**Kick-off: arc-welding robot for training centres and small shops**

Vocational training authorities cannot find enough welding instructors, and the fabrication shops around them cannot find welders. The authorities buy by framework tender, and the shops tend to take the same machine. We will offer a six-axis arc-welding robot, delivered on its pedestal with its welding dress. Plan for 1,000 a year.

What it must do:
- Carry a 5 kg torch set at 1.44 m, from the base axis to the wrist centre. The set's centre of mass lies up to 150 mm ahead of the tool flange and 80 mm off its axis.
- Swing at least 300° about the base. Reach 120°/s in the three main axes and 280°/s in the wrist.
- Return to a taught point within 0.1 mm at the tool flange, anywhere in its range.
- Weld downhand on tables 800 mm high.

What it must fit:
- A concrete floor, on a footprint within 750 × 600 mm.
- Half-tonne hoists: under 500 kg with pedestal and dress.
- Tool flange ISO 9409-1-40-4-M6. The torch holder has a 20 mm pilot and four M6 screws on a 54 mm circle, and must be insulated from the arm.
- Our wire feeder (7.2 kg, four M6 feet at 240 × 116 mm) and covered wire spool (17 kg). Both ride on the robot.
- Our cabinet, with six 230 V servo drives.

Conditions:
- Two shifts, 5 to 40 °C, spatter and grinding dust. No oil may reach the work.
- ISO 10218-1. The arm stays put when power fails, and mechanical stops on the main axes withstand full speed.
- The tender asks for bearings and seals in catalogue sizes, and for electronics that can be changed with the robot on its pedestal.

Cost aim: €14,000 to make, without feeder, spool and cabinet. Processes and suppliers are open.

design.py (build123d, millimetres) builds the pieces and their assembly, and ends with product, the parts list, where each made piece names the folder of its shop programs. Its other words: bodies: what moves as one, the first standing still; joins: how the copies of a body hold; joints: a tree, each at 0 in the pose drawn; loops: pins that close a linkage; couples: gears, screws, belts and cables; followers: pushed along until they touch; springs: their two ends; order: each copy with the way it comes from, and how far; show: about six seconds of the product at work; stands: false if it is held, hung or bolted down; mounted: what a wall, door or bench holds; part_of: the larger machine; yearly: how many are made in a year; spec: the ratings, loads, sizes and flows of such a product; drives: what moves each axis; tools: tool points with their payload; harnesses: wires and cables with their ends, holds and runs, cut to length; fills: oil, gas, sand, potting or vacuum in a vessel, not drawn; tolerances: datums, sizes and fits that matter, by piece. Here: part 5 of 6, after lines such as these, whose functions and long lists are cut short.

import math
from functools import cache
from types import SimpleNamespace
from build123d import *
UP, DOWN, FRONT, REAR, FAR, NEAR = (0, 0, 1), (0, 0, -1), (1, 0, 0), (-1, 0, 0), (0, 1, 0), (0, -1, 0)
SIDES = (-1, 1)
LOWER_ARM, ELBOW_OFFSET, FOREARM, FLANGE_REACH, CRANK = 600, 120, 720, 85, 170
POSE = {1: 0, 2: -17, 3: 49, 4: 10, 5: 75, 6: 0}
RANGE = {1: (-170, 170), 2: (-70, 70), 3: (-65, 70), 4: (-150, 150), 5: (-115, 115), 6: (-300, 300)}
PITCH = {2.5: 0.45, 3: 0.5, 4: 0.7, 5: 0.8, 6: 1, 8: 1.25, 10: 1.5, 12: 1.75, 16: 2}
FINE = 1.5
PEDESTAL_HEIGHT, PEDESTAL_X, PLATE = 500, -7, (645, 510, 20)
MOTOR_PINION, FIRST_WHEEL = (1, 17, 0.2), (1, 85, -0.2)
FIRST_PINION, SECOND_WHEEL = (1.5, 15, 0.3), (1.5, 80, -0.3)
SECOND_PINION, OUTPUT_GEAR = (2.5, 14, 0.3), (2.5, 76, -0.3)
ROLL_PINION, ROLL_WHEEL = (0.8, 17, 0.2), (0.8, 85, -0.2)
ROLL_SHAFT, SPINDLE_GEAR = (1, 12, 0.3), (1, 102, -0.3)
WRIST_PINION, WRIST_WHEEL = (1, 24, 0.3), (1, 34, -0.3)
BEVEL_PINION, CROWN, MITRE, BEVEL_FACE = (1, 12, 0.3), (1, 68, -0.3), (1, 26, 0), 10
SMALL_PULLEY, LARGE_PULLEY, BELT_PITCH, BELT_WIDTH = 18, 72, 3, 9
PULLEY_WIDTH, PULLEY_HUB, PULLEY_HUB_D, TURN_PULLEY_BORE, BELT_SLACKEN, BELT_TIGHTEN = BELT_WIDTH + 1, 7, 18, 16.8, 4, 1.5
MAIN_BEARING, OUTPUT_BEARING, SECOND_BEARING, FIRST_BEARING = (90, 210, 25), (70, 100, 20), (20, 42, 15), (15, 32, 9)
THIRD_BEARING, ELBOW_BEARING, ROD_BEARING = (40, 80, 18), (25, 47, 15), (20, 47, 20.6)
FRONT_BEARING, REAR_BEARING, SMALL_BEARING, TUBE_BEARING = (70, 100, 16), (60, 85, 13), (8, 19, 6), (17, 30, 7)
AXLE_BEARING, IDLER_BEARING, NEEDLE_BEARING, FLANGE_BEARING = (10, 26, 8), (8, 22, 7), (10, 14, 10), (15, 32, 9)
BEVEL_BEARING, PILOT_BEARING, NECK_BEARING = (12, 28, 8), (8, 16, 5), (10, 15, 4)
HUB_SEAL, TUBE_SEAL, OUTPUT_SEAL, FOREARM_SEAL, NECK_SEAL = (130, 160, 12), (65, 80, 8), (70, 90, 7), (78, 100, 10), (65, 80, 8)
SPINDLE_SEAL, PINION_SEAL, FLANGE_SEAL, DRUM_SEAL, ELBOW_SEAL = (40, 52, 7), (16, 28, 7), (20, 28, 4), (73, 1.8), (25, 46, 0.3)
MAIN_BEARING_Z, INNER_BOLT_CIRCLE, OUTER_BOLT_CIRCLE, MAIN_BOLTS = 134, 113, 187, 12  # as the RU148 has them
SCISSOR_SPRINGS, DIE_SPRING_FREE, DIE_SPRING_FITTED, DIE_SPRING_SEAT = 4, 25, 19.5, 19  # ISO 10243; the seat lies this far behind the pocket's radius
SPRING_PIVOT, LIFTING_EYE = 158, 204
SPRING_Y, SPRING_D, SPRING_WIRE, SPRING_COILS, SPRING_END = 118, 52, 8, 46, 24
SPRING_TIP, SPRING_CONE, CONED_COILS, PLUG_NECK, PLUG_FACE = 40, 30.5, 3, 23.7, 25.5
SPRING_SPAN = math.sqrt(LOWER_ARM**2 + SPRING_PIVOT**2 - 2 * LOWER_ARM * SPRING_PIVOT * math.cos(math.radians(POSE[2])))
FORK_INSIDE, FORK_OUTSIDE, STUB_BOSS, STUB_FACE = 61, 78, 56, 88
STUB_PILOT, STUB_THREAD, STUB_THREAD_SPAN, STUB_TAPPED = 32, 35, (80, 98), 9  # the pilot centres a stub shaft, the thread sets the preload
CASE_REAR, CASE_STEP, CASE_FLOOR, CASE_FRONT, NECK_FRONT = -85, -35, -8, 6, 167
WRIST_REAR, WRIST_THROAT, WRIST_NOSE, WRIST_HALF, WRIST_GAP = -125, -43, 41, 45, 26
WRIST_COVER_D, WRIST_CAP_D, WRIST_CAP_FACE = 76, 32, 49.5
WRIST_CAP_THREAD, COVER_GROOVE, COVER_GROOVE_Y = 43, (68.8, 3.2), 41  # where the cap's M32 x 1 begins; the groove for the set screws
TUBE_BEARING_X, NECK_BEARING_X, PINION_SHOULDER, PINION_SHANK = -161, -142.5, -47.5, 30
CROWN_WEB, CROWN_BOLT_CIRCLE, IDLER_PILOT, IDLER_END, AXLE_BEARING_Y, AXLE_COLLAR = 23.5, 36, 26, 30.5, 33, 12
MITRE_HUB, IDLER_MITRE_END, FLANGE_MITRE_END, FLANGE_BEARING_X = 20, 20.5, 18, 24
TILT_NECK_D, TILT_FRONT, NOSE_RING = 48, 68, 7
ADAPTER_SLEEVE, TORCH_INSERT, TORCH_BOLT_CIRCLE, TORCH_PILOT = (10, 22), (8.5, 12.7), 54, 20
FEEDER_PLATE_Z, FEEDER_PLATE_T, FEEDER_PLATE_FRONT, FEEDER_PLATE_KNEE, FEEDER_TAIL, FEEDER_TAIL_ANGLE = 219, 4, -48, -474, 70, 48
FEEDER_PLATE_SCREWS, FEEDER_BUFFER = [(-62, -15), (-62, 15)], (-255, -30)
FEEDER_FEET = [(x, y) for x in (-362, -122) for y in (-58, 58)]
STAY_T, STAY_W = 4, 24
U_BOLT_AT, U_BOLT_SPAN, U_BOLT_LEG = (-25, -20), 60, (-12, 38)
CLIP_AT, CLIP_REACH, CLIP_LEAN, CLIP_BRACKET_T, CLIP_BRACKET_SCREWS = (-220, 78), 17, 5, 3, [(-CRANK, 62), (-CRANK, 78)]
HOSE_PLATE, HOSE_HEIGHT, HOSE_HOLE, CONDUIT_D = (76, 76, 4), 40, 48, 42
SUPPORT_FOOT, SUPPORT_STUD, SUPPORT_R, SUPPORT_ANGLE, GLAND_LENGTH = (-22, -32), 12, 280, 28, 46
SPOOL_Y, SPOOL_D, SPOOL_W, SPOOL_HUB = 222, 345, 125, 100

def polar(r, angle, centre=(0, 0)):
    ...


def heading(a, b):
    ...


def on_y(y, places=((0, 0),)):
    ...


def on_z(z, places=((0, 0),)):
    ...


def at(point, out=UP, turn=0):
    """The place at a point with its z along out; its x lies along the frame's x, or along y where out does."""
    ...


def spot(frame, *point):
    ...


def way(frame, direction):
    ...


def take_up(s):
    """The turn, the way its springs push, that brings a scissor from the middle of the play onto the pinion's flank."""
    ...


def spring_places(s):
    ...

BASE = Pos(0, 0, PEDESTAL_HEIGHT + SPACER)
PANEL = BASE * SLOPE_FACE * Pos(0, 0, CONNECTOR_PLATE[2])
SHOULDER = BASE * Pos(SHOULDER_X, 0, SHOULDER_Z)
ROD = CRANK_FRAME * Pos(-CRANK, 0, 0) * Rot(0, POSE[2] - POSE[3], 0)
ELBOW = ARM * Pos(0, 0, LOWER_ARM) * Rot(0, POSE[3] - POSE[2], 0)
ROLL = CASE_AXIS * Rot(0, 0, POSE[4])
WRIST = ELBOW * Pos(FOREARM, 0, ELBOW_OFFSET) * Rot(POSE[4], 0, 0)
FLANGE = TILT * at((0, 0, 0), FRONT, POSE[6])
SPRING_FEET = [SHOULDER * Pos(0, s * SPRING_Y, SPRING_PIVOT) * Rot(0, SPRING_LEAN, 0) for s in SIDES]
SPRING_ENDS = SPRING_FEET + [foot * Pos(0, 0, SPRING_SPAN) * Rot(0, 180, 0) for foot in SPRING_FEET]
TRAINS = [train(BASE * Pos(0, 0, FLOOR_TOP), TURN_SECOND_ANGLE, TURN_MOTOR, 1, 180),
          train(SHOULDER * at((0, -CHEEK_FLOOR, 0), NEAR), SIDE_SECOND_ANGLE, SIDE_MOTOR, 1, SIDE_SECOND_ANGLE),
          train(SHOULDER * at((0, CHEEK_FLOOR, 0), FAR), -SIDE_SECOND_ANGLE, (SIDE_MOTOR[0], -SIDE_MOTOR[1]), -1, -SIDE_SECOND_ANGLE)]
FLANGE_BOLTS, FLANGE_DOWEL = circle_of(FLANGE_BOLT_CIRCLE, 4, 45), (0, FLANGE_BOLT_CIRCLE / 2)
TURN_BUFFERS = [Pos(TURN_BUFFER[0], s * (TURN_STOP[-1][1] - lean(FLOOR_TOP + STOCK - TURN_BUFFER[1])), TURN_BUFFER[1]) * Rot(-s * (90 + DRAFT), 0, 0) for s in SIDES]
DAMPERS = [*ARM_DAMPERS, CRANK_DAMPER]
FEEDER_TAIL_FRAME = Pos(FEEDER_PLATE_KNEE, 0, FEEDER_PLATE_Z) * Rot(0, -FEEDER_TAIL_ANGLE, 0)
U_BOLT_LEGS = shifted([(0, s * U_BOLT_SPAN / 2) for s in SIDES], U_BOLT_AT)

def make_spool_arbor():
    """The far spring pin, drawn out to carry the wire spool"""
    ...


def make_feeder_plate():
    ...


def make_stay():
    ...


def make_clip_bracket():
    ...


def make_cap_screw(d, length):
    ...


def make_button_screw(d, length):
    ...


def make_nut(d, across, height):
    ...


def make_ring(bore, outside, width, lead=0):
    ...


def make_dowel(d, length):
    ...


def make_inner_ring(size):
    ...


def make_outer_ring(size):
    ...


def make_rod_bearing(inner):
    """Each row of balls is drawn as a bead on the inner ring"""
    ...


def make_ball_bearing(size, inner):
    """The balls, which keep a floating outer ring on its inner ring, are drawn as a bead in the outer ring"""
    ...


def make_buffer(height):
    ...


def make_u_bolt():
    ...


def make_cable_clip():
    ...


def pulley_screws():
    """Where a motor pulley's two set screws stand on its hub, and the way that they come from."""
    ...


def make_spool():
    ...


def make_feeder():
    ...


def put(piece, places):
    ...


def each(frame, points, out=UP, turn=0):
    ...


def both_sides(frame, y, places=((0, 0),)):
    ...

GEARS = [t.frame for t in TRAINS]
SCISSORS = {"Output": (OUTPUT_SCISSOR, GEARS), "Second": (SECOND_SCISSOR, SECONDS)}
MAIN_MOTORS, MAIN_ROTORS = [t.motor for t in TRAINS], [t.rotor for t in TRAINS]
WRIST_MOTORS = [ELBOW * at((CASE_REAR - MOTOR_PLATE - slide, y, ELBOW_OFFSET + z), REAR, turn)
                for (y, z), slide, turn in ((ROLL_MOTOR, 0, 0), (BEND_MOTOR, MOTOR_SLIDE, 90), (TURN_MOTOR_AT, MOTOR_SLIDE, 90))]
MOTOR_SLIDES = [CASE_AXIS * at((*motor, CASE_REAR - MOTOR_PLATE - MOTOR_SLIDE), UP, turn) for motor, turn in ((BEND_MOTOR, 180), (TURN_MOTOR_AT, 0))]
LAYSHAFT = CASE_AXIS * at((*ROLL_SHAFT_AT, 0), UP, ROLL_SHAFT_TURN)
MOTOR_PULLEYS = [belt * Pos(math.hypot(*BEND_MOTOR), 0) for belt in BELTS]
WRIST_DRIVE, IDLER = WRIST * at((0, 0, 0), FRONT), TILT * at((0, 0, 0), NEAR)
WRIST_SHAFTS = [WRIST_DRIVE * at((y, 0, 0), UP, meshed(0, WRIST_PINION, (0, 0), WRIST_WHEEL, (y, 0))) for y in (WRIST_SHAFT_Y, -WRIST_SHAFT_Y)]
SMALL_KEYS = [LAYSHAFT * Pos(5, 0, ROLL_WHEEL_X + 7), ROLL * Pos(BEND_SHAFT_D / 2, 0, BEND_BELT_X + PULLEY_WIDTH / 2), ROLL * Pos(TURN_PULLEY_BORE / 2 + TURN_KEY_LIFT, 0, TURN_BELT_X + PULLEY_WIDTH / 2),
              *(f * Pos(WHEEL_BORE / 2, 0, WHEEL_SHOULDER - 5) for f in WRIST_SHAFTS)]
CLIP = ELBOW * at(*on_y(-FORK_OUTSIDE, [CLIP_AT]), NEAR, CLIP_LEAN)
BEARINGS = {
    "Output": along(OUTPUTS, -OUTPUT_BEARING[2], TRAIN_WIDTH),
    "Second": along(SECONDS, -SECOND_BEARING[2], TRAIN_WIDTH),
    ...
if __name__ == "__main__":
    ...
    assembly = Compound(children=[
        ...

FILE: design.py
        FLANGE * Pos(*FLANGE_DOWEL, FLANGE_REACH - 8) * make_dowel(6, 20),  # Adapter dowel-1
        *put(make_ring(6.4, 12, 1.6), each(FLANGE, on_z(FLANGE_REACH + ADAPTER_SLEEVE[1], FLANGE_BOLTS))),  # Adapter washer
        *put(make_cap_screw(6, 30), each(FLANGE, on_z(FLANGE_REACH + ADAPTER_SLEEVE[1] + 1.6, FLANGE_BOLTS))),  # Adapter screw

        ELBOW * make_feeder_plate(),  # Feeder plate-1
        ELBOW * FEEDER_TAIL_FRAME * make_u_bolt(),  # Hose bow-1
        *put(make_nut(6, 10, 5.2), each(ELBOW * FEEDER_TAIL_FRAME, on_z(FEEDER_PLATE_T, U_BOLT_LEGS) + on_z(-5.2, U_BOLT_LEGS))),  # Bow nut
        *put(make_stay(), each(ELBOW, [(0, -FORK_OUTSIDE, 0), (0, FORK_OUTSIDE + STAY_T, 0)], NEAR)),  # Stay
        *put(make_ring(10.5, 20, 2), both_sides(ELBOW, FORK_OUTSIDE + STAY_T, [(-CRANK, 0)])),  # Stay washer
        ELBOW * at((0, CLIP_BRACKET_T - FORK_OUTSIDE, 0), NEAR) * make_clip_bracket(),  # Clip bracket-1
        *put(make_button_screw(4, 8), each(ELBOW, on_y(-FORK_OUTSIDE - STAY_T, CLIP_BRACKET_SCREWS), NEAR)),  # Clip screw
        CLIP * make_cable_clip(),  # Cable clip-1
        *put(make_button_screw(10, 20), both_sides(ELBOW, FORK_OUTSIDE + STAY_T + 2, [(-CRANK, 0)])),  # Stay screw
        *put(make_cap_screw(8, 20), each(ELBOW, on_z(FEEDER_PLATE_Z + FEEDER_PLATE_T, FEEDER_PLATE_SCREWS))),  # Feeder plate screw
        ELBOW * at((*FEEDER_BUFFER, FEEDER_PLATE_Z), DOWN) * make_buffer(20),  # Feeder buffer-1
        ELBOW * make_feeder(),  # Wire feeder-1
        *put(make_cap_screw(6, 12), each(ELBOW, on_z(FEEDER_PLATE_Z, FEEDER_FEET), DOWN)),  # Feeder screw
        SHOULDER * at((0, 0, SPRING_PIVOT), FAR) * make_spool_arbor(),  # Spool arbor-1
        SHOULDER * at((0, SPOOL_Y, SPRING_PIVOT), FAR) * make_spool(),  # Wire spool-1
        SHOULDER * at((0, SPOOL_Y + SPOOL_HUB, SPRING_PIVOT), FAR) * make_ring(13, 37, 3),  # Spool washer-1
        SHOULDER * at((0, SPOOL_Y + SPOOL_HUB + 3, SPRING_PIVOT), FAR) * make_cap_screw(12, 25),  # Spool screw-1

        *put(make_inner_ring(OUTPUT_BEARING), BEARINGS["Output"]),  # Output bearing inner
        *put(make_outer_ring(OUTPUT_BEARING), BEARINGS["Output"]),  # Output bearing outer
        *put(make_inner_ring(SECOND_BEARING), BEARINGS["Second"]),  # Second bearing inner
        *put(make_outer_ring(SECOND_BEARING), BEARINGS["Second"]),  # Second bearing outer
        *put(make_ball_bearing(FIRST_BEARING, inner=True), BEARINGS["First"]),  # First bearing inner
        *put(make_ball_bearing(FIRST_BEARING, inner=False), BEARINGS["First"]),  # First bearing outer
        *put(make_inner_ring(THIRD_BEARING), BEARINGS["Third"]),  # Third bearing inner
        *put(make_outer_ring(THIRD_BEARING), BEARINGS["Third"]),  # Third bearing outer
        *put(make_inner_ring(ELBOW_BEARING), BEARINGS["Elbow"]),  # Elbow bearing inner
        *put(make_outer_ring(ELBOW_BEARING), BEARINGS["Elbow"]),  # Elbow bearing outer
        *put(make_rod_bearing(inner=True), BEARINGS["Rod"]),  # Rod bearing inner
        *put(make_rod_bearing(inner=False), BEARINGS["Rod"]),  # Rod bearing outer
        *put(make_inner_ring(FRONT_BEARING), BEARINGS["Front"]),  # Front bearing inner
        *put(make_outer_ring(FRONT_BEARING), BEARINGS["Front"]),  # Front bearing outer
        *put(make_inner_ring(REAR_BEARING), BEARINGS["Rear"]),  # Rear bearing inner
        *put(make_outer_ring(REAR_BEARING), BEARINGS["Rear"]),  # Rear bearing outer
        *put(make_ball_bearing(SMALL_BEARING, inner=True), BEARINGS["Small"]),  # Small bearing inner
        *put(make_ball_bearing(SMALL_BEARING, inner=False), BEARINGS["Small"]),  # Small bearing outer
        *put(make_inner_ring(TUBE_BEARING), BEARINGS["Tube"]),  # Tube bearing inner
        *put(make_outer_ring(TUBE_BEARING), BEARINGS["Tube"]),  # Tube bearing outer
        *put(make_inner_ring(AXLE_BEARING), BEARINGS["Axle"]),  # Axle bearing inner
        *put(make_outer_ring(AXLE_BEARING), BEARINGS["Axle"]),  # Axle bearing outer
        *put(make_inner_ring(IDLER_BEARING), BEARINGS["Idler"]),  # Idler bearing inner
        *put(make_outer_ring(IDLER_BEARING), BEARINGS["Idler"]),  # Idler bearing outer
        *put(make_inner_ring(PILOT_BEARING), BEARINGS["Pilot"]),  # Pilot bearing inner
        *put(make_outer_ring(PILOT_BEARING), BEARINGS["Pilot"]),  # Pilot bearing outer
        *put(make_inner_ring(NECK_BEARING), BEARINGS["Neck"]),  # Neck bearing inner
        *put(make_outer_ring(NECK_BEARING), BEARINGS["Neck"]),  # Neck bearing outer
        *put(make_inner_ring(BEVEL_BEARING), BEARINGS["Bevel"]),  # Bevel bearing inner
        *put(make_outer_ring(BEVEL_BEARING), BEARINGS["Bevel"]),  # Bevel bearing outer
        *put(make_inner_ring(FLANGE_BEARING), BEARINGS["Flange"]),  # Flange bearing inner
        *put(make_outer_ring(FLANGE_BEARING), BEARINGS["Flange"]),  # Flange bearing outer
    ])


# ---------------------------------------------------------------- product

def n(name, *numbers):
    """Copies by number: n("Pin", 2) is one, n("Pin", 1, 4) the first to the fourth."""
    return [f"{name}-{k}" for k in range(numbers[0], numbers[-1] + 1)]


def one(*names, k=1):
    return [f"{name}-{k}" for name in names]


def inner(kind, *numbers):
    return n(f"{kind} bearing inner", *numbers)


def outer(kind, *numbers):
    return n(f"{kind} bearing outer", *numbers)


def rings(kind, k):
    return inner(kind, k) + outer(kind, k)


def motor(kind, k):
    return one(*(f"{kind} {part}" for part in ("motor", "stator", "brake", "resolver")), k=k)


def thread(male, d, start, end, pitch=None):
    start, end = (p if isinstance(p, tuple) else (0, 0, p) for p in (start, end))
    return {"male": male, "d": d, "pitch": pitch or PITCH[d], "from": start, "to": end}


def made(material, finish, *names):
    return {name: {"folder": name.lower().replace(" ", "_"), "material": material, "finish": finish} for name in names}


def standard(name, finish="blackened steel"):
    return {"bought": name, "finish": finish}


def unit(name, grams, finish="steel", material="steel C45", threads=()):
    return {"bought": name, "grams": grams, "finish": finish, "material": material, **({"threads": list(threads)} if threads else {})}


def bearing(kind, name, grams=None):
    return {f"{kind} bearing {ring}": unit(name, round(grams * share), material="bearing steel 100Cr6") if grams else {"bought": name} for ring, share in (("inner", 0.4), ("outer", 0.6))}


ORANGE, BLACK, GREY = "#e2581f paint", "black paint", "#2b2c2e paint"
MAIN_SERVO = "AC servo motor 1 kW 230 V, 3.2 N m, 3000 rpm, oil-tight shaft end, with 24 V brake and resolver"
WRIST_SERVO = "AC servo motor 200 W 230 V, 0.64 N m, 3000 rpm, with 24 V brake and resolver"

PIECES = {
    **made("mild steel S235", GREY, "Foot plate", "Top plate", "Column side", "Column end"),
    **made("mild steel S235", BLACK, "Hose bracket", "Hose plate", "Guard", "Feeder plate", "Stay"),
    **made("mild steel S235", ORANGE, "Connector plate", "Shaft cap", "User bracket", "Motor slide", "Belt cover", "Clip bracket"),
    **made("galvanised steel DX51D", "zinc steel", "Bottom cover", "Bearing plate"),
    **made("cast iron", ORANGE, "Base", "Gear floor", "Gear housing", "Near cover", "Far cover"),
    **made("ductile iron", ORANGE, "Crank", "Rod"),
    **made("aluminium A356", ORANGE, "Lower arm", "Elbow housing", "Wrist housing", "Tilt body"),
    **made("aluminium 6061-T6", ORANGE, "Motor plate", "Nose ring", "Wrist cover"),
    **made("aluminium 6061-T6", "aluminium", "Gear cover"),
    **made("aluminium 5052-H32", "aluminium", "Arm cover"),
    **made("case-hardening steel 16MnCr5", "steel", "Second shaft", "Second wheel", "First shaft", "First wheel", "Motor pinion", "Roll pinion", "Roll wheel", "Roll shaft",
           "Spindle gear", "Bend pinion", "Turn pinion", "Bend wheel", "Turn wheel", "Tilt axle", "Fixed gear", "Output gear"),
    **made("alloy steel 42CrMo4", "steel", "Output shaft", "Crank pin", "Tail pin", "Bend shaft", "Wrist shaft", "Pinion sleeve", "Idler hub", "Tool flange"),
    **made("alloy steel 42CrMo4", ORANGE, "Stub shaft", "Spring pin", "Spool arbor", "Stop pin"),
    **made("structural steel S355", ORANGE, "Spindle", "Forearm tube", "Forearm flange"),
    **made("structural steel S355", "steel", "Central tube", "Turn shaft"),
    **made("free-cutting steel 11SMnPb30", ORANGE, "Spring plug", "Rod cap", "Rod ring", "Tail sleeve"),
    **made("free-cutting steel 11SMnPb30", "steel", "Axle spacer", "Flange spacer"),
    **made("free-cutting steel 11SMnPb30", "zinc steel", "Foot spacer", "Foot sleeve", "Adapter sleeve"),
    **made("mild steel S235", "zinc steel", "Clamp carrier"),
    **made("foam", "black rubber", "Panel gasket"),
    **made("free-cutting steel 11SMnPb30", "blackened steel", "Wrist cap"),
    **made("spring steel", ORANGE, "Spring"),
    **made("acetal (POM)", "#b3a55e plastic", "Adapter"),
    **made("FR4", "green", "Measuring board"),
    **made("case-hardening steel 16MnCr5", "steel", "Output scissor", "Second scissor"),
    **made("free-cutting steel 11SMnPb30", "steel", "Output peg", "Second peg"),

    "Floor anchor": {**unit("countersunk concrete screw M10, yellow zinc", 20, "brass", threads=[thread(True, 10, -7, -PLATE[2])]), "hosted": True},

    "Foot bolt": standard("ISO4017 M16x110", "zinc steel"), "Foot washer": standard("ISO7089 M16", "zinc steel"), "Foot nut": standard("ISO4032 M16", "zinc steel"),
    "Bottom screw": standard("ISO7380 M5x10"), "Standoff": standard("STANDOFF M3x18", "zinc steel"), "Board screw": standard("ISO4762 M3x6"),
    "Hose bracket screw": standard("ISO4762 M6x12", "zinc steel"), "Earth screw": standard("ISO4762 M5x8", "zinc steel"), "Idler screw": standard("ISO10642 M3x10"),
    "Earth washer": unit("serrated washer DIN 6798 A 5.3", 0.3, "zinc steel"), "Spring washer": standard("ISO7089 M12", "zinc steel"), "Axle nut": standard("ISO4035 M8"),
    "Mount screw": standard("ISO7380 M4x10", "zinc steel"), "Saddle screw": standard("ISO7380 M3x8", ORANGE), "Bearing plate screw": standard("ISO7380 M3x8"),
    "Gear cover screw": standard("ISO4762 M4x16"), "Belt cover screw": standard("ISO7380 M4x8", "zinc steel"), "Belt motor screw": standard("ISO4762 M4x12", ORANGE),
    "Slide screw": standard("ISO4762 M5x16", ORANGE), "Slide washer": standard("ISO7089 M5", ORANGE), "Pulley screw": standard("ISO4026 M3x4"),
    "Support nut": standard("ISO4032 M8", "zinc steel"), "Rod end nut": standard("ISO4035 M12", "zinc steel"),
    "Carrier nut": standard("CLINCH M5", "zinc steel"), "Carrier screw": standard("ISO4762 M5x14"), "Wrist cover screw": standard("ISO4026 M3x6", ORANGE),
    "Guard earth screw": standard("ISO7380 M5x6", "zinc steel"), "Bow nut": standard("ISO4032 M6", "zinc steel"), "Adapter dowel": standard("ISO2338 6x20", "steel"),
    "Panel spacer": unit("spacer sleeve 6.4x10x16", 6, "zinc steel"),
    "Hose bow": unit("U-bolt M6, 60 between the legs", 43, "zinc steel", threads=[thread(True, 6, (*leg, U_BOLT_LEG[0]), (*leg, 15)) for leg in U_BOLT_LEGS]),
    "Adapter insert": unit("knurled heat-set insert M6x12.7", 3, "brass", "brass C360", [thread(False, 6, 0, TORCH_INSERT[1])]),
    "Wave spring": {**unit("wave spring washer for a 19 mm bearing, 50 N at 1.6 mm, 3 mm free", 0.3, "blackened steel", "spring steel"), "flexible": True},
    "Panel screw": standard("ISO4762 M6x35", "zinc steel"), "Socket screw": standard("ISO4762 M4x8", "zinc steel"), "Guard screw": standard("ISO4762 M5x8", "zinc steel"),
    "Inner ring screw": standard("ISO4762 M8x65"), "Outer ring screw": standard("ISO4762 M8x30"), "Floor screw": standard("ISO4762 M8x25", ORANGE),
    "Cover screw": standard("ISO4762 M8x20", ORANGE), "Cap screw": standard("ISO7380 M5x10", ORANGE), "Main motor screw": standard("ISO4762 M6x20", ORANGE),
    "Shaft screw": standard("ISO4762 M10x130"), "Arm cover screw": standard("ISO7380 M4x8", "zinc steel"), "Spring screw": standard("ISO4762 M12x25"),
    "Plate screw": standard("ISO4762 M5x20", ORANGE), "Wrist motor screw": standard("ISO4762 M4x16", ORANGE), "Bracket screw": standard("ISO4762 M5x12", ORANGE),
    "Wrist screw": standard("ISO4762 M5x65", ORANGE), "Crown screw": standard("ISO10642 M4x12"), "Nose screw": standard("ISO4762 M2.5x10"),
    "Adapter screw": standard("ISO4762 M6x30"), "Stay screw": standard("ISO7380 M10x20", "zinc steel"),
    "Stay washer": standard("ISO7089 M10", "zinc steel"), "Feeder plate screw": standard("ISO4762 M8x20", "zinc steel"), "Feeder screw": standard("ISO4762 M6x12", "zinc steel"),
    "Adapter washer": standard("ISO7089 M6", "zinc steel"), "Panel washer": standard("ISO7089 M6", "zinc steel"),
    "Spool screw": standard("ISO4762 M12x25"), "Spool washer": unit("large washer 13x37x3", 22, "zinc steel"),
    "Housing dowel": standard("ISO2338 8x20", "steel"), "Shaft dowel": standard("ISO2338 10x40", "steel"), "Plate dowel": standard("ISO2338 5x16", "steel"), "Wrist dowel": standard("ISO2338 5x16", "steel"),
    "Diamond pin": unit("diamond locating pin 8x20 with collar, hardened and ground, shank n6, head f7", 7, material="bearing steel 100Cr6"),
    "Small diamond pin": unit("diamond locating pin 5x16 with collar, hardened and ground, shank n6, head f7", 2, material="bearing steel 100Cr6"),
    "Output key": unit("parallel key DIN 6885 A 14x9x25", 22), "Second key": unit("parallel key DIN 6885 A 8x7x16", 6),
    "First key": unit("parallel key DIN 6885 A 5x5x14", 2.5), "Small key": unit("parallel key DIN 6885 A 3x3x8", 0.5),
    "Circlip": {**unit("circlip DIN 471 20x1.2", 1.5, "blackened steel", "spring steel"), "flexible": True},
    "Output spring": unit("die spring ISO 10243 heavy 16x25, 75.7 N/mm, 25 mm free", 14, "red paint", "spring steel"),
    "Second spring": unit("die spring ISO 10243 heavy 10x25, 22.1 N/mm, 25 mm free", 5, "red paint", "spring steel"),
    "Output snap ring": {**unit("snap ring for shafts SW 95x2.5", 20, "blackened steel", "spring steel"), "flexible": True},
    "Second snap ring": {**unit("snap ring for shafts SW 40x1.5", 3.5, "blackened steel", "spring steel"), "flexible": True},
    "Scissor pin": unit("slotted spring pin ISO 8752 6x12", 1.6, "blackened steel", "spring steel"),
    "Stub locknut": unit("locknut KM7 M35x1.5", 58, ORANGE, threads=[thread(False, STUB_THREAD, 0, 8, FINE)]),
    "Spindle locknut": unit("locknut KM11 M55x2", 160, threads=[thread(False, 55, 0, 11, 2)]),
    "Flange locknut": unit("locknut KM2 M15x1", 10, threads=[thread(False, 15, 0, 5, 1)]),
    "Oil plug": unit("screw plug M16x1.5 with captive sealing ring", 26, ORANGE, threads=[thread(True, 16, 0, -10, FINE)]),
    "Grease plug": unit("screw plug M6 with collar", 1, threads=[thread(True, 6, 0, -3.5)]),
    "Case plug": unit("taper screw plug DIN 906 M10x1", 4, ORANGE, threads=[thread(True, 10, 0, -10, 1)]),
    "Pin circlip": {**unit("circlip DIN 471 12x1", 0.5, "blackened steel", "spring steel"), "flexible": True},
    "Output shim": unit("shim ring 90x100x0.5", 6), "Second shim": unit("shim ring 32x42x0.5", 2), "First shim": unit("shim ring DIN 988 22x32x0.5", 1.5),
    "Front shim": unit("shim ring 90x100x0.5", 6),
    "Mitre shim": unit("shim ring DIN 988 10x16x0.5", 0.5), "Pinion shim": unit("shim ring 12x16x0.5", 0.3), "Idler shim": unit("shim ring DIN 988 16x22x0.5", 0.7),
    "Arm buffer": unit("rubber stop buffer 25x13 M8", 18, ORANGE, "rubber NR", [thread(True, 8, 0, -8)]),
    "Feeder buffer": unit("rubber stop buffer 25x20 M8", 22, "black rubber", "rubber NR", [thread(True, 8, 0, -8)]),
    "Turn buffer": unit("polyurethane stop buffer 25x13 M8, 90 Shore A", 18, "black rubber", "TPU", [thread(True, 8, 0, -8)]),
    "Shoulder damper": unit("elastomer profile damper 37x33 M8, 65 J in 16 mm", 35, "black rubber", "TPE", [thread(True, 8, 0, -10)]),
    "Harness clamp": unit("rubber-lined two-screw clamp 30 mm with M8 stud", 70, "zinc steel", threads=[thread(True, 8, 0, -8)]),
    "Cable clip": unit("two-part cable clamp 11 mm with M5 stud", 14, ORANGE, "PA6", [thread(True, 5, 0, -4)]), "Clip screw": standard("ISO7380 M4x8"),
    "Tie mount": unit("cable tie mount 42x16 for two M4 screws", 4, "black plastic", "PA6"),
    "Cable saddle": unit("cable tie mount 26x8 for two M3 screws", 0.5, ORANGE, "PA6"),
    "Rod end": unit("rod end SA12 M12", 68, ORANGE, threads=[thread(True, 12, 19, 50)]), "Rod end ball": unit("rod end SA12 M12", 10, "chrome"),

    **bearing("Main", "crossed roller bearing RU148 UU 90x210x25", 4900), **bearing("Output", "tapered roller bearing 32914 70x100x20", 490),
    **bearing("Second", "tapered roller bearing 32004 20x42x15", 100), **bearing("Elbow", "tapered roller bearing 32005 25x47x15", 115),
    **bearing("Third", "ball bearing 6208 2RS 40x80x18", 370), **bearing("Front", "ball bearing 6914 2RS 70x100x16", 340), **bearing("Rear", "ball bearing 6912 60x85x13", 190),
    **bearing("First", "BEARING 6002"), **bearing("Small", "BEARING 698"), **bearing("Tube", "BEARING 6903"),
    **bearing("Idler", "BEARING 608"), **bearing("Pilot", "BEARING 688"), **bearing("Bevel", "BEARING 6001"), **bearing("Neck", "ball bearing 6700 2RS 10x15x4", 2),
    **bearing("Rod", "double-row angular contact ball bearing 3204 2RS 20x47x20.6", 160), **bearing("Axle", "angular contact ball bearing 7000 10x26x8", 19),
    **bearing("Flange", "angular contact ball bearing 7002 15x32x9", 30), "Needle bearing": unit("drawn cup needle bearing HK1010 10x14x10", 4, material="bearing steel 100Cr6"),
    "Drum seal": standard("ORING {}x{}".format(*DRUM_SEAL), "black rubber"), "Elbow seal": unit("Nilos sealing ring 32005 XAV", 3, "zinc steel", "steel DC01"),
    **{f"{name} seal": unit("radial shaft seal {}x{}x{}".format(*size), grams, "black rubber", "rubber NBR")
       for name, size, grams in (("Hub", HUB_SEAL, 110), ("Tube", TUBE_SEAL, 22), ("Output", OUTPUT_SEAL, 30), ("Forearm", FOREARM_SEAL, 45),
                                 ("Neck", NECK_SEAL, 22), ("Spindle", SPINDLE_SEAL, 10), ("Pinion", PINION_SEAL, 5), ("Flange", FLANGE_SEAL, 2))},

    "Main motor": unit(MAIN_SERVO, 1500, ORANGE, "aluminium A380"), "Main stator": unit(MAIN_SERVO, 1400, "copper", "copper"), "Main rotor": unit(MAIN_SERVO, 1000),
    "Main brake": unit(MAIN_SERVO, 600, "blackened steel"), "Main resolver": unit(MAIN_SERVO, 200, "brass"),
    "Wrist motor": unit(WRIST_SERVO, 600, ORANGE, "aluminium A380"),
    "Wrist stator": unit(WRIST_SERVO, 650, "copper", "copper"), "Wrist rotor": unit(WRIST_SERVO, 450),
    "Wrist brake": unit(WRIST_SERVO, 280, "blackened steel"), "Wrist resolver": unit(WRIST_SERVO, 120, "brass"),
    "Motor pulley": unit("timing pulley HTD 18-3M-09 with hub, bore 10", 7, "aluminium", "aluminium 6061-T6",
                         [thread(False, 3, point, tuple(Vector(point) - Vector(out) * 4)) for point, out in pulley_screws()]),
    "Belt": unit("timing belt HTD 249-3M-9", 6, "black rubber", "rubber CR"),
    "Bend pulley": unit("timing pulley HTD 72-3M-09, bore 10", 120, "aluminium", "aluminium 6061-T6"),
    "Turn pulley": unit("timing pulley HTD 72-3M-09, bored 16.8", 115, "aluminium", "aluminium 6061-T6"),
    "Bevel pinion": unit("hardened and lapped bevel pinion m1 z12, shank 12", 50), "Bend crown": unit("hardened and lapped bevel gear m1 z68, bore 12", 150),
    "Turn crown": unit("hardened and lapped bevel gear m1 z68, bore 26", 110), "Idler mitre": unit("hardened and lapped mitre gear m1 z26, bore 14", 18),
    "Flange mitre": unit("hardened and lapped mitre gear m1 z26, bore 10", 19),

    "Power socket": unit("heavy-duty socket, size 10B, 42 pins 10 A 250 V, with leading earth contact and an earth and screen frame", 150, "grey paint", "aluminium A380"),
    "Signal socket": unit("M23 panel socket, 12 pins", 45, "nickel", "brass C360", [thread(True, 20, 0, -8, 1)]),
    "Air inlet": unit("push-in bulkhead fitting for 8 mm hose", 25, "nickel", "brass C360", [thread(True, 12, 0, -12, 1)]),
    "Air outlet": unit("push-in bulkhead coupling for 8 mm hose", 22, ORANGE, "brass C360", [thread(True, 12, 0, -12, 0.75)]),
    "User outlet": unit("round panel socket, 12 pins, with cable gland", 25, ORANGE, "brass C360", [thread(True, 12, 0, -14, 0.75)]),
    "Brake button": unit("push button 12 mm, 24 V 5 A", 12, "black plastic", "PA6", [thread(True, 12, 0, -16, 1)]),
    "Battery": unit("NiCd battery pack 7.2 V 2 Ah with fuse", 320, "blue plastic", "ABS"),
    "Hose gland": unit("conduit gland M48x1.5 for 42 mm conduit", 60, "black plastic", "PA6", [thread(True, HOSE_HOLE, 0, 13, FINE)]),
    "Hose support": unit("spring support arm with band for conduit, M8", 190, "blackened steel", "spring steel", [thread(True, 8, (*SUPPORT_FOOT, 0), (*SUPPORT_FOOT, SUPPORT_STUD))]),
    "Gland nut": unit("gland nut M48x1.5", 40, "nickel", "brass C360", [thread(False, HOSE_HOLE, 0, 7, FINE)]),
    "Wire feeder": unit("MIG wire feeder for robots, 42 V", 7200, "black plastic", "ABS",
                        [thread(False, 6, (x, y, FEEDER_PLATE_Z + FEEDER_PLATE_T), (x, y, FEEDER_PLATE_Z + FEEDER_PLATE_T + 12)) for x, y in FEEDER_FEET]),
    "Wire spool": unit("spool enclosure with hub and a 300 mm spool of welding wire", 17000, "#232427 plastic", "PP"),
}
PIECES["Spring"]["set"] = True
PIECES["Spring plug"]["threads"] = [thread(False, 12, PLUG_FACE, PLUG_FACE + 30)]
PIECES["Stub shaft"]["threads"] = [thread(True, STUB_THREAD, *STUB_THREAD_SPAN, FINE)]
PIECES["Elbow housing"]["threads"] = [thread(False, STUB_THREAD, (0, s * STUB_FACE, 0), (0, s * (STUB_FACE - STUB_TAPPED), 0), FINE) for s in SIDES]
PIECES["Wrist cap"]["threads"] = [thread(True, WRIST_CAP_D, WRIST_CAP_THREAD, WRIST_CAP_FACE, 1)]
PIECES["Wrist cover"]["threads"] = [thread(False, WRIST_CAP_D, WRIST_CAP_THREAD - 0.5, WRIST_CAP_FACE - 0.5, 1)]


def output_set(k):
    return one("Output shaft", "Output gear", "Output key", k=k) + n("Shaft dowel", 3 * k - 2, 3 * k) + inner("Output", 2 * k - 1, 2 * k) + n("Shaft screw", 6 * k - 5, 6 * k)


def per_scissor(name, k):
    return n(name, SCISSOR_SPRINGS * (k - 1) + 1, SCISSOR_SPRINGS * k)


def scissor_pin(kind, k):
    return f"Scissor pin-{k + len(TRAINS) * list(SCISSORS).index(kind)}"


def scissor_fittings(kind, k):
    """What turns with a scissor's wheel."""
    return [*per_scissor(f"{kind} spring", k), f"{kind} snap ring-{k}", scissor_pin(kind, k)]


# Each scissor's wheel, the body of that wheel, and its pinion
SCISSOR_MESHES = {**{("Output", k): (wheel, body, f"Second shaft-{k}") for k, wheel, body in ((1, "Fixed gear-1", "base"), (2, "Output gear-1", "lower arm"), (3, "Output gear-2", "crank"))},
                  **{("Second", k): (f"Second wheel-{k}", f"second shaft {k}", f"First shaft-{k}") for k in (1, 2, 3)}}

BODIES = {
    "base": ["Base-1"] + scissor_fittings("Output", 1),
    "housing": one("Gear housing", "Gear floor", "Central tube", "Hub seal", "Near cover", "Far cover", "Harness clamp", "Spring pin", "Spool arbor", "Wire spool", "Spool washer", "Spool screw")
    + outer("Main", 1) + outer("Output", 1, 4) + outer("Second", 1, 6) + outer("First", 1, 6) + motor("Main", 1) + motor("Main", 2) + motor("Main", 3)
    + n("Outer ring screw", 1, MAIN_BOLTS) + n("Floor screw", 1, 8) + n("Housing dowel", 1, 3) + n("Diamond pin", 1, 3) + n("Oil plug", 1, 4) + n("Pin circlip", 1, 2) + n("Cover screw", 1, 22) + n("Shaft cap", 1, 2)
    + n("Cap screw", 1, 6) + n("Main motor screw", 1, 12) + n("Output seal", 1, 4) + n("Output shim", 1, 2) + n("Second shim", 1, 3) + n("First shim", 1, 3) + n("Rod end ball", 1, 2)
    + n("Turn buffer", 1, 2) + n("Shoulder damper", 1, 3) + n("Tie mount", 1) + n("Mount screw", 1, 2),
    "lower arm": one("Lower arm", "Arm cover", "Arm buffer") + n("Arm cover screw", 1, 4) + output_set(1) + scissor_fittings("Output", 2) + outer("Third", 1) + outer("Elbow", 1, 2),
    "crank": one("Crank", "Crank pin", "Circlip") + output_set(2) + scissor_fittings("Output", 3) + inner("Third", 1) + inner("Rod", 1),
    "rod": one("Rod", "Rod cap", "Rod ring") + outer("Rod", 1, 2),
    "upper arm": one("Elbow housing", "Motor plate", "Gear cover", "Spindle seal", "Pinion seal", "Case plug", "Belt cover", "Tail pin", "Tail sleeve", "Forearm seal", "User bracket", "Air outlet",
                     "Neck seal", "Front shim", "Wave spring", "Feeder plate", "Feeder buffer", "Wire feeder", "Hose bow", "Clip bracket", "Cable clip")
    + one("Hose plate", "Hose gland", "Hose support", "Support nut", "Gland nut", k=2) + motor("Wrist", 1) + motor("Wrist", 2) + motor("Wrist", 3)
    + inner("Elbow", 1, 2) + inner("Rod", 2) + outer("Front", 1) + outer("Rear", 1) + outer("Small", 1, 3) + n("Plate screw", 1, 6) + n("Gear cover screw", 1, 6) + n("Belt motor screw", 1, 8) + n("Rod end ball", 3, 4)
    + [c for name in ("Wrist motor screw", "Slide screw", "Slide washer", "Saddle screw", "Feeder screw", "Bow nut") for c in n(name, 1, 4)]
    + [c for name in ("Stub shaft", "Stub locknut", "Elbow seal", "Spring screw", "Spring washer", "Motor slide", "Belt", "Belt cover screw", "Bracket screw", "Stay", "Stay washer",
                      "Stay screw", "Clip screw", "Feeder plate screw", "User outlet", "Cable saddle", "Plate dowel", "Small diamond pin") for c in n(name, 1, 2)],
    "forearm": one("Spindle", "Spindle gear", "Spindle locknut", "Forearm tube", "Forearm flange", "Wrist housing", "Wrist dowel", "Bearing plate") + n("Second key", 4) + n("Wrist screw", 1, 4) + n("Bearing plate screw", 1, 4)
    + [c for name in ("Wrist cover", "Wrist cap") for c in n(name, 1, 2)] + n("Small diamond pin", 3) + n("Grease plug", 1, 4) + n("Wrist cover screw", 1, 4)
    + inner("Front", 1) + inner("Rear", 1) + outer("Tube", 1, 2) + outer("Bevel", 1, 4) + outer("Axle", 1, 2) + outer("Pilot", 1),
    "tilt": one("Tilt body", "Tilt axle", "Bend crown", "Nose ring", "Flange seal", "Flange spacer") + n("Crown screw", 1, 4) + n("Wrist dowel", 2) + n("Nose screw", 1, 4)
    + n("Axle spacer", 1, 2) + n("Axle nut", 1, 2) + n("Drum seal", 1, 2) + inner("Axle", 1, 2) + inner("Idler", 1) + outer("Flange", 1, 2),
    "flange": one("Tool flange", "Flange locknut", "Flange mitre", "Mitre shim", "Adapter", "Adapter dowel") + inner("Flange", 1, 2)
    + [c for name in ("sleeve", "insert", "washer", "screw") for c in n(f"Adapter {name}", 1, 4)],
    **{f"second shaft {k}": one("Second shaft", "Second wheel", "Second key", k=k) + inner("Second", 2 * k - 1, 2 * k) + scissor_fittings("Second", k) for k in (1, 2, 3)},
    **{f"{kind.lower()} scissor {k}": [f"{kind} scissor-{k}", *per_scissor(f"{kind} peg", k)] for kind, k in SCISSOR_MESHES},
    **{f"first shaft {k}": one("First shaft", "First wheel", "First key", k=k) + inner("First", 2 * k - 1, 2 * k) for k in (1, 2, 3)},
    **{f"rotor {k}": one("Main rotor", "Motor pinion", k=k) for k in (1, 2, 3)},
    "roll shaft": one("Roll shaft", "Roll wheel", "Small key") + inner("Small", 1, 2),
    "rotor 4": one("Wrist rotor", "Pinion sleeve", "Roll pinion"),
    "rotor 5": ["Wrist rotor-2", "Motor pulley-1"] + n("Pulley screw", 1, 2),
    "rotor 6": ["Wrist rotor-3", "Motor pulley-2"] + n("Pulley screw", 3, 4),
    "bend drive": one("Bend shaft", "Bend pinion", "Bend pulley") + n("Small key", 2) + inner("Small", 3) + inner("Neck", 1) + inner("Pilot", 1),
    "turn drive": one("Turn shaft", "Turn pinion", "Turn pulley") + n("Small key", 3) + inner("Tube", 1, 2) + outer("Neck", 1),
    "bend bevel": one("Wrist shaft", "Bevel pinion", "Bend wheel") + n("Small key", 4) + inner("Bevel", 1, 2) + n("Pinion shim", 1),
    "turn bevel": ["Wrist shaft-2", "Bevel pinion-2", "Turn wheel-1"] + n("Small key", 5) + inner("Bevel", 3, 4) + n("Pinion shim", 2),
    "idler": one("Idler hub", "Turn crown", "Idler mitre", "Idler shim", "Needle bearing") + outer("Idler", 1) + n("Idler screw", 1, 4),
    **{f"spring foot {k}": one("Rod end", "Rod end nut", "Spring plug", "Spring", k=k) for k in (1, 2)},
    **{f"spring head {k}": one("Rod end", "Rod end nut", "Spring plug", k=k + 2) for k in (1, 2)},
}


def joined(how, host, *copies):
    return [[c, host, how] for group in copies for c in ([group] if isinstance(group, str) else group)]


def pressed(host, *copies):
    return joined("press", host, *copies)


INNER_WALLS, OUTER_WALLS = one("Gear floor", "Gear housing", "Gear housing"), one("Gear housing", "Near cover", "Far cover")
COLUMN_WALLS = n("Column side", 1, 2) + n("Column end", 1, 2)
# Housing joints, covers and motor flanges get liquid flange sealant, and screws and locknuts thread locker; neither is listed
# A ball bearing that a cover goes over floats in its seat, so that the cover goes on by hand
JOINS = [
    # MAG fillet welds
    *joined("weld", "Foot plate-1", COLUMN_WALLS), *joined("weld", "Top plate-1", COLUMN_WALLS), *joined("weld", "Forearm tube-1", "Spindle-1", "Forearm flange-1"),
    *(j for side in n("Column side", 1, 2) for j in joined("weld", side, n("Column end", 1, 2))),
    *joined("weld", "Feeder plate-1", n("Stay", 1, 2), "Hose plate-2"), *joined("weld", "Hose bracket-1", "Hose plate-1"),
    *pressed("Bottom cover-1", n("Standoff", 1, 8), n("Carrier nut", 1, 2)), *pressed("Base-1", "Stop pin-1"), *pressed("Top plate-1", n("Foot sleeve", 1, 2)),
    *pressed("Fixed gear-1", "Tube seal-1", inner("Main", 1)), *pressed("Gear floor-1", "Hub seal-1", outer("Main", 1)),
    *pressed("Gear housing-1", "Central tube-1", "Spring pin-1", "Spool arbor-1", n("Housing dowel", 1, 3), n("Diamond pin", 1, 3), n("Output seal", 1, 2)),
    *(j for k in (1, 2, 3) for j in [
        *pressed(INNER_WALLS[k - 1], outer("Second", 2 * k - 1), outer("First", 2 * k - 1)), *pressed(OUTER_WALLS[k - 1], outer("Second", 2 * k)),
        *pressed(f"Second shaft-{k}", BODIES[f"second shaft {k}"][1:5]), *pressed(f"First shaft-{k}", BODIES[f"first shaft {k}"][1:]), *pressed(f"Main rotor-{k}", f"Motor pinion-{k}")]),
    *(j for k in (1, 2) for j in [
        *pressed("Gear housing-1", outer("Output", 2 * k - 1)), *pressed(OUTER_WALLS[k], outer("Output", 2 * k), f"Output seal-{k + 2}"), *pressed(f"Output shaft-{k}", output_set(k)[1:-6]),
        *joined("crimp", f"Spring-{k}", f"Spring plug-{k}", f"Spring plug-{k + 2}")]),
    *(j for (kind, k), (wheel, _, _) in SCISSOR_MESHES.items() for j in [*pressed(f"{kind} scissor-{k}", per_scissor(f"{kind} peg", k)), *pressed(wheel, scissor_pin(kind, k))]),
    # Retaining compound keeps the large pulleys in place; keys drive them
    *joined("glue", "Bend shaft-1", "Bend pulley-1"), *joined("glue", "Turn shaft-1", "Turn pulley-1"),
    *pressed("Lower arm-1", outer("Third", 1), outer("Elbow", 1, 2)), *pressed("Crank-1", "Crank pin-1", inner("Third", 1)), *pressed("Crank pin-1", inner("Rod", 1)),
    *pressed("Rod-1", BODIES["rod"][1:]), *pressed("Tail pin-1", "Tail sleeve-1", inner("Rod", 2)),
    *pressed("Elbow housing-1", "Forearm seal-1", "Neck seal-1", "Tail pin-1", "Tail sleeve-1", outer("Small", 2), n("Plate dowel", 1, 2), n("Small diamond pin", 1, 2), outer("Front", 1), outer("Rear", 1)),
    *pressed("Gear cover-1", "Spindle seal-1", "Pinion seal-1"),
    *pressed("Pinion sleeve-1", "Wrist rotor-1", "Roll pinion-1"), *pressed("Roll shaft-1", BODIES["roll shaft"][1:-1]),
    *pressed("Spindle-1", "Spindle gear-1", "Second key-4", inner("Front", 1), inner("Rear", 1), outer("Tube", 1)), *pressed("Forearm flange-1", outer("Tube", 2), "Wrist dowel-1", "Small diamond pin-3"),
    *pressed("Wrist housing-1", outer("Bevel", 1, 4), outer("Pilot", 1)),
    *(j for k, body in ((1, "bend bevel"), (2, "turn bevel")) for j in [
        *pressed(f"Wrist shaft-{k}", BODIES[body][1:-2]), *pressed(f"Bevel pinion-{k}", inner("Bevel", 2 * k))]),
    *pressed("Turn shaft-1", "Turn pinion-1", "Small key-3", inner("Tube", 1, 2)), *pressed("Turn pinion-1", outer("Neck", 1)),
    *pressed("Bend shaft-1", "Bend pinion-1", "Small key-2", inner("Small", 3)), *pressed("Bend pinion-1", inner("Neck", 1), inner("Pilot", 1)),
    *pressed("Idler hub-1", "Idler mitre-1", outer("Idler", 1)), *pressed("Idler mitre-1", "Needle bearing-1"),
    *pressed("Tilt body-1", "Tilt axle-1", "Wrist dowel-2"), *pressed("Adapter-1", "Adapter dowel-1", n("Adapter sleeve", 1, 4), n("Adapter insert", 1, 4)),
    *pressed("Nose ring-1", "Flange seal-1"), *pressed("Tool flange-1", "Flange mitre-1", inner("Flange", 1, 2)),
]


def hinge(name, on, moves, frame, axis=UP, **more):
    return {"name": name, "type": "hinge", "on": on, "moves": moves, "at": spot(frame, 0, 0, 0), "axis": way(frame, axis), **more}


def axis(k, on, moves, frame, direction, **more):
    return hinge(f"axis {k}", on, moves, frame, direction, range=[v - POSE[k] for v in RANGE[k]], **more)


def runs(body, on, frame, z=0, direction=UP):
    return hinge(body, on, body, frame * Pos(0, 0, z), direction)


def scissor_joint(kind, k):
    """A load above the springs' turns it back through the play, until the wheel's own teeth bear."""
    (s, frames), name = SCISSORS[kind], f"{kind.lower()} scissor {k}"
    return hinge(name, SCISSOR_MESHES[kind, k][1], name, frames[k - 1] * Pos(0, 0, s.face + s.web / 2), (0, 0, s.hand), range=[-2 * abs(take_up(s)), 0])


def scissor_springs(kind, k):
    s, frames = SCISSORS[kind]
    return [{"copy": copy, "from": [SCISSOR_MESHES[kind, k][1], spot(frames[k - 1] * place, 0, 0, 0)], "to": [f"{kind.lower()} scissor {k}", spot(frames[k - 1] * place, 0, 0, DIE_SPRING_FITTED)]}
            for copy, place in zip(per_scissor(f"{kind} spring", k), spring_places(s))]


TRAIN_WAYS = (UP, DOWN, UP)
# Axis 3 is the crank's angle; the controller keeps it within 65 degrees of axis 2, which the ranges do not say
JOINTS = [
    axis(1, "base", "housing", BASE * Pos(0, 0, MAIN_BEARING_Z + MAIN_BEARING[2] / 2), UP),
    axis(2, "housing", "lower arm", SHOULDER, FAR, after={"axis 3": -POSE[3]}),
    axis(3, "housing", "crank", SHOULDER, FAR, after={"axis 2": -POSE[2]}),
    hinge("elbow", "lower arm", "upper arm", ELBOW, FAR),
    hinge("rod", "crank", "rod", ROD, FAR),
    axis(4, "upper arm", "forearm", ROLL, UP),
    axis(5, "forearm", "tilt", WRIST, FAR),
    axis(6, "tilt", "flange", FLANGE * Pos(0, 0, (FLANGE_BEARING_X + TILT_FRONT) / 2), UP),
    *(runs(f"{name} {k}", "housing", frame, 0, w) for k, t, w in zip((1, 2, 3), TRAINS, TRAIN_WAYS) for name, frame in (("second shaft", t.second), ("first shaft", t.first), ("rotor", t.rotor))),
    *(scissor_joint(kind, k) for kind, k in SCISSOR_MESHES),
    runs("roll shaft", "upper arm", LAYSHAFT, CASE_FLOOR),
    *(runs(f"rotor {k}", "upper arm", frame, 0, DOWN) for k, frame in zip((4, 5, 6), WRIST_MOTORS)),
    runs("bend drive", "forearm", WRIST_DRIVE, WRIST_REAR), runs("turn drive", "forearm", WRIST_DRIVE, TUBE_BEARING_X),
    runs("bend bevel", "forearm", WRIST_SHAFTS[0], WRIST_REAR), runs("turn bevel", "forearm", WRIST_SHAFTS[1], WRIST_REAR),
    runs("idler", "tilt", IDLER, CROWN_WEB),
    *(j for k, foot in zip((1, 2), SPRING_FEET) for j in [
        hinge(f"spring foot {k}", "housing", f"spring foot {k}", foot, FAR),
        {**hinge(f"spring {k}", f"spring foot {k}", f"spring head {k}", foot * Pos(0, 0, SPRING_SPAN / 2)), "type": "slide", "range": [-10, 116], "flexes": f"Spring-{k}"}]),
]
LOOPS = [{"between": ["rod", "upper arm"], "at": spot(ROD, 0, 0, LOWER_ARM), "axis": FAR},
         *({"between": [f"spring head {k}", "upper arm"], "at": spot(ELBOW, 0, s * SPRING_Y, 0), "axis": FAR} for k, s in zip((1, 2), SIDES))]


def geared(follows, drive, ratio, *copies):
    return {"follows": follows, "drive": drive, "ratio": ratio, "between": list(copies)}


def step_up(pinion, wheel):
    return wheel[1] / pinion[1]


# The wrist is coupled: motor 5 also turns with axis 4, and motor 6 with axes 4 and 5; each couple names its own axis only
COUPLES = [
    *(c for k, sign, gear in zip((1, 2, 3), (1, -1, -1), ("Fixed gear-1", "Output gear-1", "Output gear-2")) for c in [
        geared(f"second shaft {k}", f"axis {k}", sign * step_up(SECOND_PINION, OUTPUT_GEAR), f"Second shaft-{k}", gear),
        geared(f"first shaft {k}", f"second shaft {k}", -step_up(FIRST_PINION, SECOND_WHEEL), f"First shaft-{k}", f"Second wheel-{k}"),
        geared(f"rotor {k}", f"first shaft {k}", -step_up(MOTOR_PINION, FIRST_WHEEL), f"Motor pinion-{k}", f"First wheel-{k}")]),
    geared("roll shaft", "axis 4", -step_up(ROLL_SHAFT, SPINDLE_GEAR), "Roll shaft-1", "Spindle gear-1"),
    geared("rotor 4", "roll shaft", -step_up(ROLL_PINION, ROLL_WHEEL), "Roll pinion-1", "Roll wheel-1"),
    geared("bend bevel", "axis 5", -step_up(BEVEL_PINION, CROWN), "Bevel pinion-1", "Bend crown-1"),
    geared("bend drive", "bend bevel", -step_up(WRIST_PINION, WRIST_WHEEL), "Bend pinion-1", "Bend wheel-1"),
    {"follows": "rotor 5", "drive": "bend drive", "between": ["Motor pulley-1", "Bend pulley-1"], "belt": "Belt-1"},
    geared("idler", "axis 6", -1, "Idler mitre-1", "Flange mitre-1"),
    geared("turn bevel", "idler", -step_up(BEVEL_PINION, CROWN), "Bevel pinion-2", "Turn crown-1"),
    geared("turn drive", "turn bevel", -step_up(WRIST_PINION, WRIST_WHEEL), "Turn pinion-1", "Turn wheel-1"),
    {"follows": "rotor 6", "drive": "turn drive", "between": ["Motor pulley-2", "Turn pulley-1"], "belt": "Belt-2"},
]

MAIN_RATIO = step_up(SECOND_PINION, OUTPUT_GEAR) * step_up(FIRST_PINION, SECOND_WHEEL) * step_up(MOTOR_PINION, FIRST_WHEEL)
BELT_AND_BEVEL = LARGE_PULLEY / SMALL_PULLEY * step_up(WRIST_PINION, WRIST_WHEEL) * step_up(BEVEL_PINION, CROWN)
WRIST_RATIOS = (step_up(ROLL_SHAFT, SPINDLE_GEAR) * step_up(ROLL_PINION, ROLL_WHEEL), BELT_AND_BEVEL, BELT_AND_BEVEL)
EFFICIENCY, OVERLOAD = 0.88, 2
BEVEL_LIMITS = {5: (18, 27), 6: (6, 10)}  # rated and peak N m that the bevel gears bear; the drives' current is limited to these


def drive(k, kind, copy, torque, speed):
    rated, peak = BEVEL_LIMITS.get(k, (int(torque * EFFICIENCY), int(torque * EFFICIENCY * OVERLOAD)))
    return {"joint": f"axis {k}", "by": one(f"{kind} motor", f"{kind} rotor", k=copy), "rated": rated, "peak": peak,
            "speed": speed, "brake": True, **({"with": f"axis {k - 1}"} if k > 4 else {})}


DRIVES = [drive(k, "Main", k, 3.2 * MAIN_RATIO, 120) for k in (1, 2, 3)] + [drive(k + 3, "Wrist", k, 0.64 * ratio, 280) for k, ratio in zip((1, 2, 3), WRIST_RATIOS)]


def fit(frame, direction, travel, *steps):
    """Steps of the order, all from one side."""
    return [{"put": [s] if isinstance(s, str) else s, "from": way(frame, direction), "travel": travel} for s in steps]


def group(name, first, *steps):
    return [{"group": name, "steps": [{"put": [first] if isinstance(first, str) else first}, *(s for more in steps for s in more)]}]


def scissor_group(kind, k):
    """A fixture turns each peg's flat toward its spring as it is pressed in."""
    return group(f"{kind.lower()} scissor {k}", f"{kind} scissor-{k}", fit(GEARS[k - 1], DOWN, 20, per_scissor(f"{kind} peg", k)))


def scissor_steps(kind, k, travel):
    """The springs drop in at their free length; the scissor is laid on and secured, then wound up and pinned."""
    return fit(GEARS[k - 1], UP, travel, per_scissor(f"{kind} spring", k), f"@{kind.lower()} scissor {k}", f"{kind} snap ring-{k}", scissor_pin(kind, k))

def shaft_groups(k):
    """The wheel and both bearings, or their cones, are pressed on at the bench, with the anvil under the shaft's other end."""
    f = TRAINS[k - 1].frame
    second, first = TRAINS[k - 1].second, TRAINS[k - 1].first
    return [
        *group(f"second shaft {k}", f"Second shaft-{k}", fit(second, FRONT, 20, f"Second key-{k}"), fit(f, UP, 50, f"Second wheel-{k}", inner("Second", 2 * k)), fit(f, DOWN, 30, inner("Second", 2 * k - 1)),
               scissor_steps("Second", k, 40)),
        *group(f"first shaft {k}", f"First shaft-{k}", fit(first, FRONT, 20, f"First key-{k}"), fit(f, DOWN, 40, f"First wheel-{k}", rings("First", 2 * k - 1)), fit(f, UP, 30, rings("First", 2 * k))),
        *group(f"motor {k}", motor("Main", k) + n("Main rotor", k), fit(f, DOWN, 40, f"Motor pinion-{k}")),
    ]


def output_group(k):
    f = TRAINS[k].frame
    return group(f"output {k}", f"Output shaft-{k}", fit(f, FRONT, 20, f"Output key-{k}"), fit(f, UP, 90, f"Output gear-{k}", inner("Output", 2 * k)), fit(f, DOWN, 50, inner("Output", 2 * k - 1)),
                 scissor_steps("Output", k + 1, 90))


def motor_steps(k):
    """Two of a motor's screws lie under its cap, and come in from the side."""
    f, screws = MAIN_MOTORS[k - 1], n("Main motor screw", 4 * k - 3, 4 * k)
    return fit(f, UP, 200, f"@motor {k}", screws[1:3]) + [{"put": [screw], "path": [way(f, (0, 0, 60)), way(f, (150, s * 20, 0))]} for screw, s in ((screws[0], 1), (screws[3], -1))]


def wrist_motor_screws(k, screws):
    """Here too, two screws lie under the cap."""
    f = WRIST_MOTORS[k - 1]
    return fit(f, UP, 220, screws[1:3]) + [{"put": [screw], "path": [way(f, move) for move in ((0, 0, 30), (60, 0, 0), (0, 0, 60))]} for screw in (screws[0], screws[3])]


def belt_motor_group(k):
    pulley = MOTOR_PULLEYS[k - 1]
    return group(f"motor {k + 4}", motor("Wrist", k + 1) + n("Wrist rotor", k + 1), fit(ROLL, UP, 60, f"Motor slide-{k}", f"Motor pulley-{k}"),
                 wrist_motor_screws(k + 1, n("Belt motor screw", 4 * k - 3, 4 * k)), fit(pulley, FRONT, 40, f"Pulley screw-{2 * k - 1}"), fit(pulley, FAR, 40, f"Pulley screw-{2 * k}"))


def belt_motor_steps(k):
    """The motor goes in at the slack end of its slots, the belt is led onto its pulley through the window, and it is drawn outward and clamped."""
    f = MOTOR_SLIDES[k - 1]
    return [{"put": [f"@motor {k + 4}"], "path": [way(f, (-BELT_SLACKEN, 0, 0)), way(f, (0, 0, -220))]}, *fit(f, DOWN, 60, n("Slide washer", 2 * k - 1, 2 * k), n("Slide screw", 2 * k - 1, 2 * k))]


def keyed(k, travel):
    return [{"put": [f"Small key-{k}"], "path": [way(SMALL_KEYS[k - 1], move) for move in ((4, 0, 0), (0, 0, -travel))]}]


def wrist_shaft_groups(k, wheel):
    """Wheel and pinion are pressed on at the bench, against the shaft's own ends."""
    return [*group(f"bevel pinion {k}", f"Bevel pinion-{k}", fit(WRIST, REAR, 50, f"Pinion shim-{k}", rings("Bevel", 2 * k))),
            *group(f"wrist shaft {k}", f"Wrist shaft-{k}", fit(WRIST, REAR, 50, rings("Bevel", 2 * k - 1)), fit(WRIST_SHAFTS[k - 1], FRONT, 20, f"Small key-{k + 3}"),
                   fit(WRIST, REAR, 50, wheel), fit(WRIST, FRONT, 40, f"@bevel pinion {k}"))]


def train_group(k, output):
    """Wheels and bearings overlap, so the three shafts are slid into mesh in a jig, which holds them at their centres while they are lowered into their seats."""
    t = TRAINS[k - 1]
    return group(f"train {k}", output, *(fit(t.frame, (*polar(1, heading(a, b)), 0), 60, f"@{shaft} shaft {k}") for shaft, a, b in (("second", (0, 0), t.second_at), ("first", t.second_at, t.first_at))))


def cover_group(k):
    """The cups of the tapered roller bearings are pressed in at the bench, onto shims that are picked to the gauged stack."""
    return group(f"cover {k}", OUTER_WALLS[k], fit(TRAINS[k].frame, DOWN, 40, [f"Output shim-{k}", f"Second shim-{k + 1}"], outer("Output", 2 * k) + outer("Second", 2 * k + 2)))


def cheek_steps(k):
    return fit(TRAINS[k].frame, UP, 200, f"Output seal-{k}", outer("Output", 2 * k - 1) + outer("Second", 2 * k + 1), f"@train {k + 1}",
               f"First shim-{k + 1}", one("Housing dowel", "Diamond pin", k=k + 1), f"@cover {k}", n("Cover screw", 11 * k - 10, 11 * k),
               f"Output seal-{k + 2}", f"Oil plug-{k + 1}") + motor_steps(k + 1)


def spring_group(k):
    f = SPRING_FEET[k - 1]
    eyes = [g for end in (k, k + 2) for g in group(f"rod end {end}", one("Rod end", "Rod end ball", k=end), fit(SPRING_ENDS[end - 1], UP, 40, f"Rod end nut-{end}"))]
    return eyes + group(f"spring {k}", f"Spring-{k}", *(fit(f, side, 60, f"Spring plug-{end}", f"@rod end {end}") for side, end in ((DOWN, k), (UP, k + 2))))


# Tight inner rings go on warmed, or are pressed by their own faces: no pressing force passes through balls or rollers
ORDER = [
    *(g for kind, k in SCISSOR_MESHES for g in scissor_group(kind, k)), *group("fixed gear", "Fixed gear-1", scissor_steps("Output", 1, 40)),
    *shaft_groups(1), *shaft_groups(2), *shaft_groups(3), *output_group(1), *output_group(2), *spring_group(1), *spring_group(2),
    *train_group(1, "@fixed gear"), *train_group(2, "@output 1"), *train_group(3, "@output 2"), *cover_group(1), *cover_group(2),
    *group("gear housing", "Gear housing-1", fit(BASE, DOWN, 130, "Central tube-1", one("Housing dowel", "Diamond pin"), "Second shim-1", outer("Second", 2)), *(fit(DAMPERS[k - 1], UP, 30, f"Shoulder damper-{k}") for k in (1, 2, 3)),
           fit(BASE, FAR, 30, "Harness clamp-1", "Tie mount-1", n("Mount screw", 1, 2))),
    # The fixed gear stands in the main bearing before the housing goes on, so that its mesh is gauged with the box open
    *group("gear box", "Gear floor-1", *(fit(TURN_BUFFERS[k - 1], UP, 20, f"Turn buffer-{k}") for k in (1, 2)),
           fit(BASE, UP, 40, "Hub seal-1", outer("Second", 1)), fit(BASE, DOWN, 90, rings("Main", 1), n("Outer ring screw", 1, MAIN_BOLTS)),
           fit(BASE, UP, 200, "@train 1", "Tube seal-1", "First shim-1", "@gear housing", "Oil plug-4"),
           fit(BASE, DOWN, 90, n("Floor screw", 1, 8), "Oil plug-1"),
           fit(BASE, DOWN, 200, "Base-1", n("Inner ring screw", 1, MAIN_BOLTS))),
    *group("bottom cover", "Bottom cover-1", fit(BASE, DOWN, 30, n("Standoff", 1, 8), n("Carrier nut", 1, 2)), fit(BASE, UP, 50, "Clamp carrier-1", n("Carrier screw", 1, 2), "Harness clamp-2")),
    *group("connector plate", "Connector plate-1", fit(PANEL, UP, 50, "Power socket-1", n("Socket screw", 1, 4), n("Signal socket", 1, 2), "Air inlet-1", "Brake button-1"), fit(PANEL, DOWN, 20, "Earth washer-1", "Earth screw-1")),
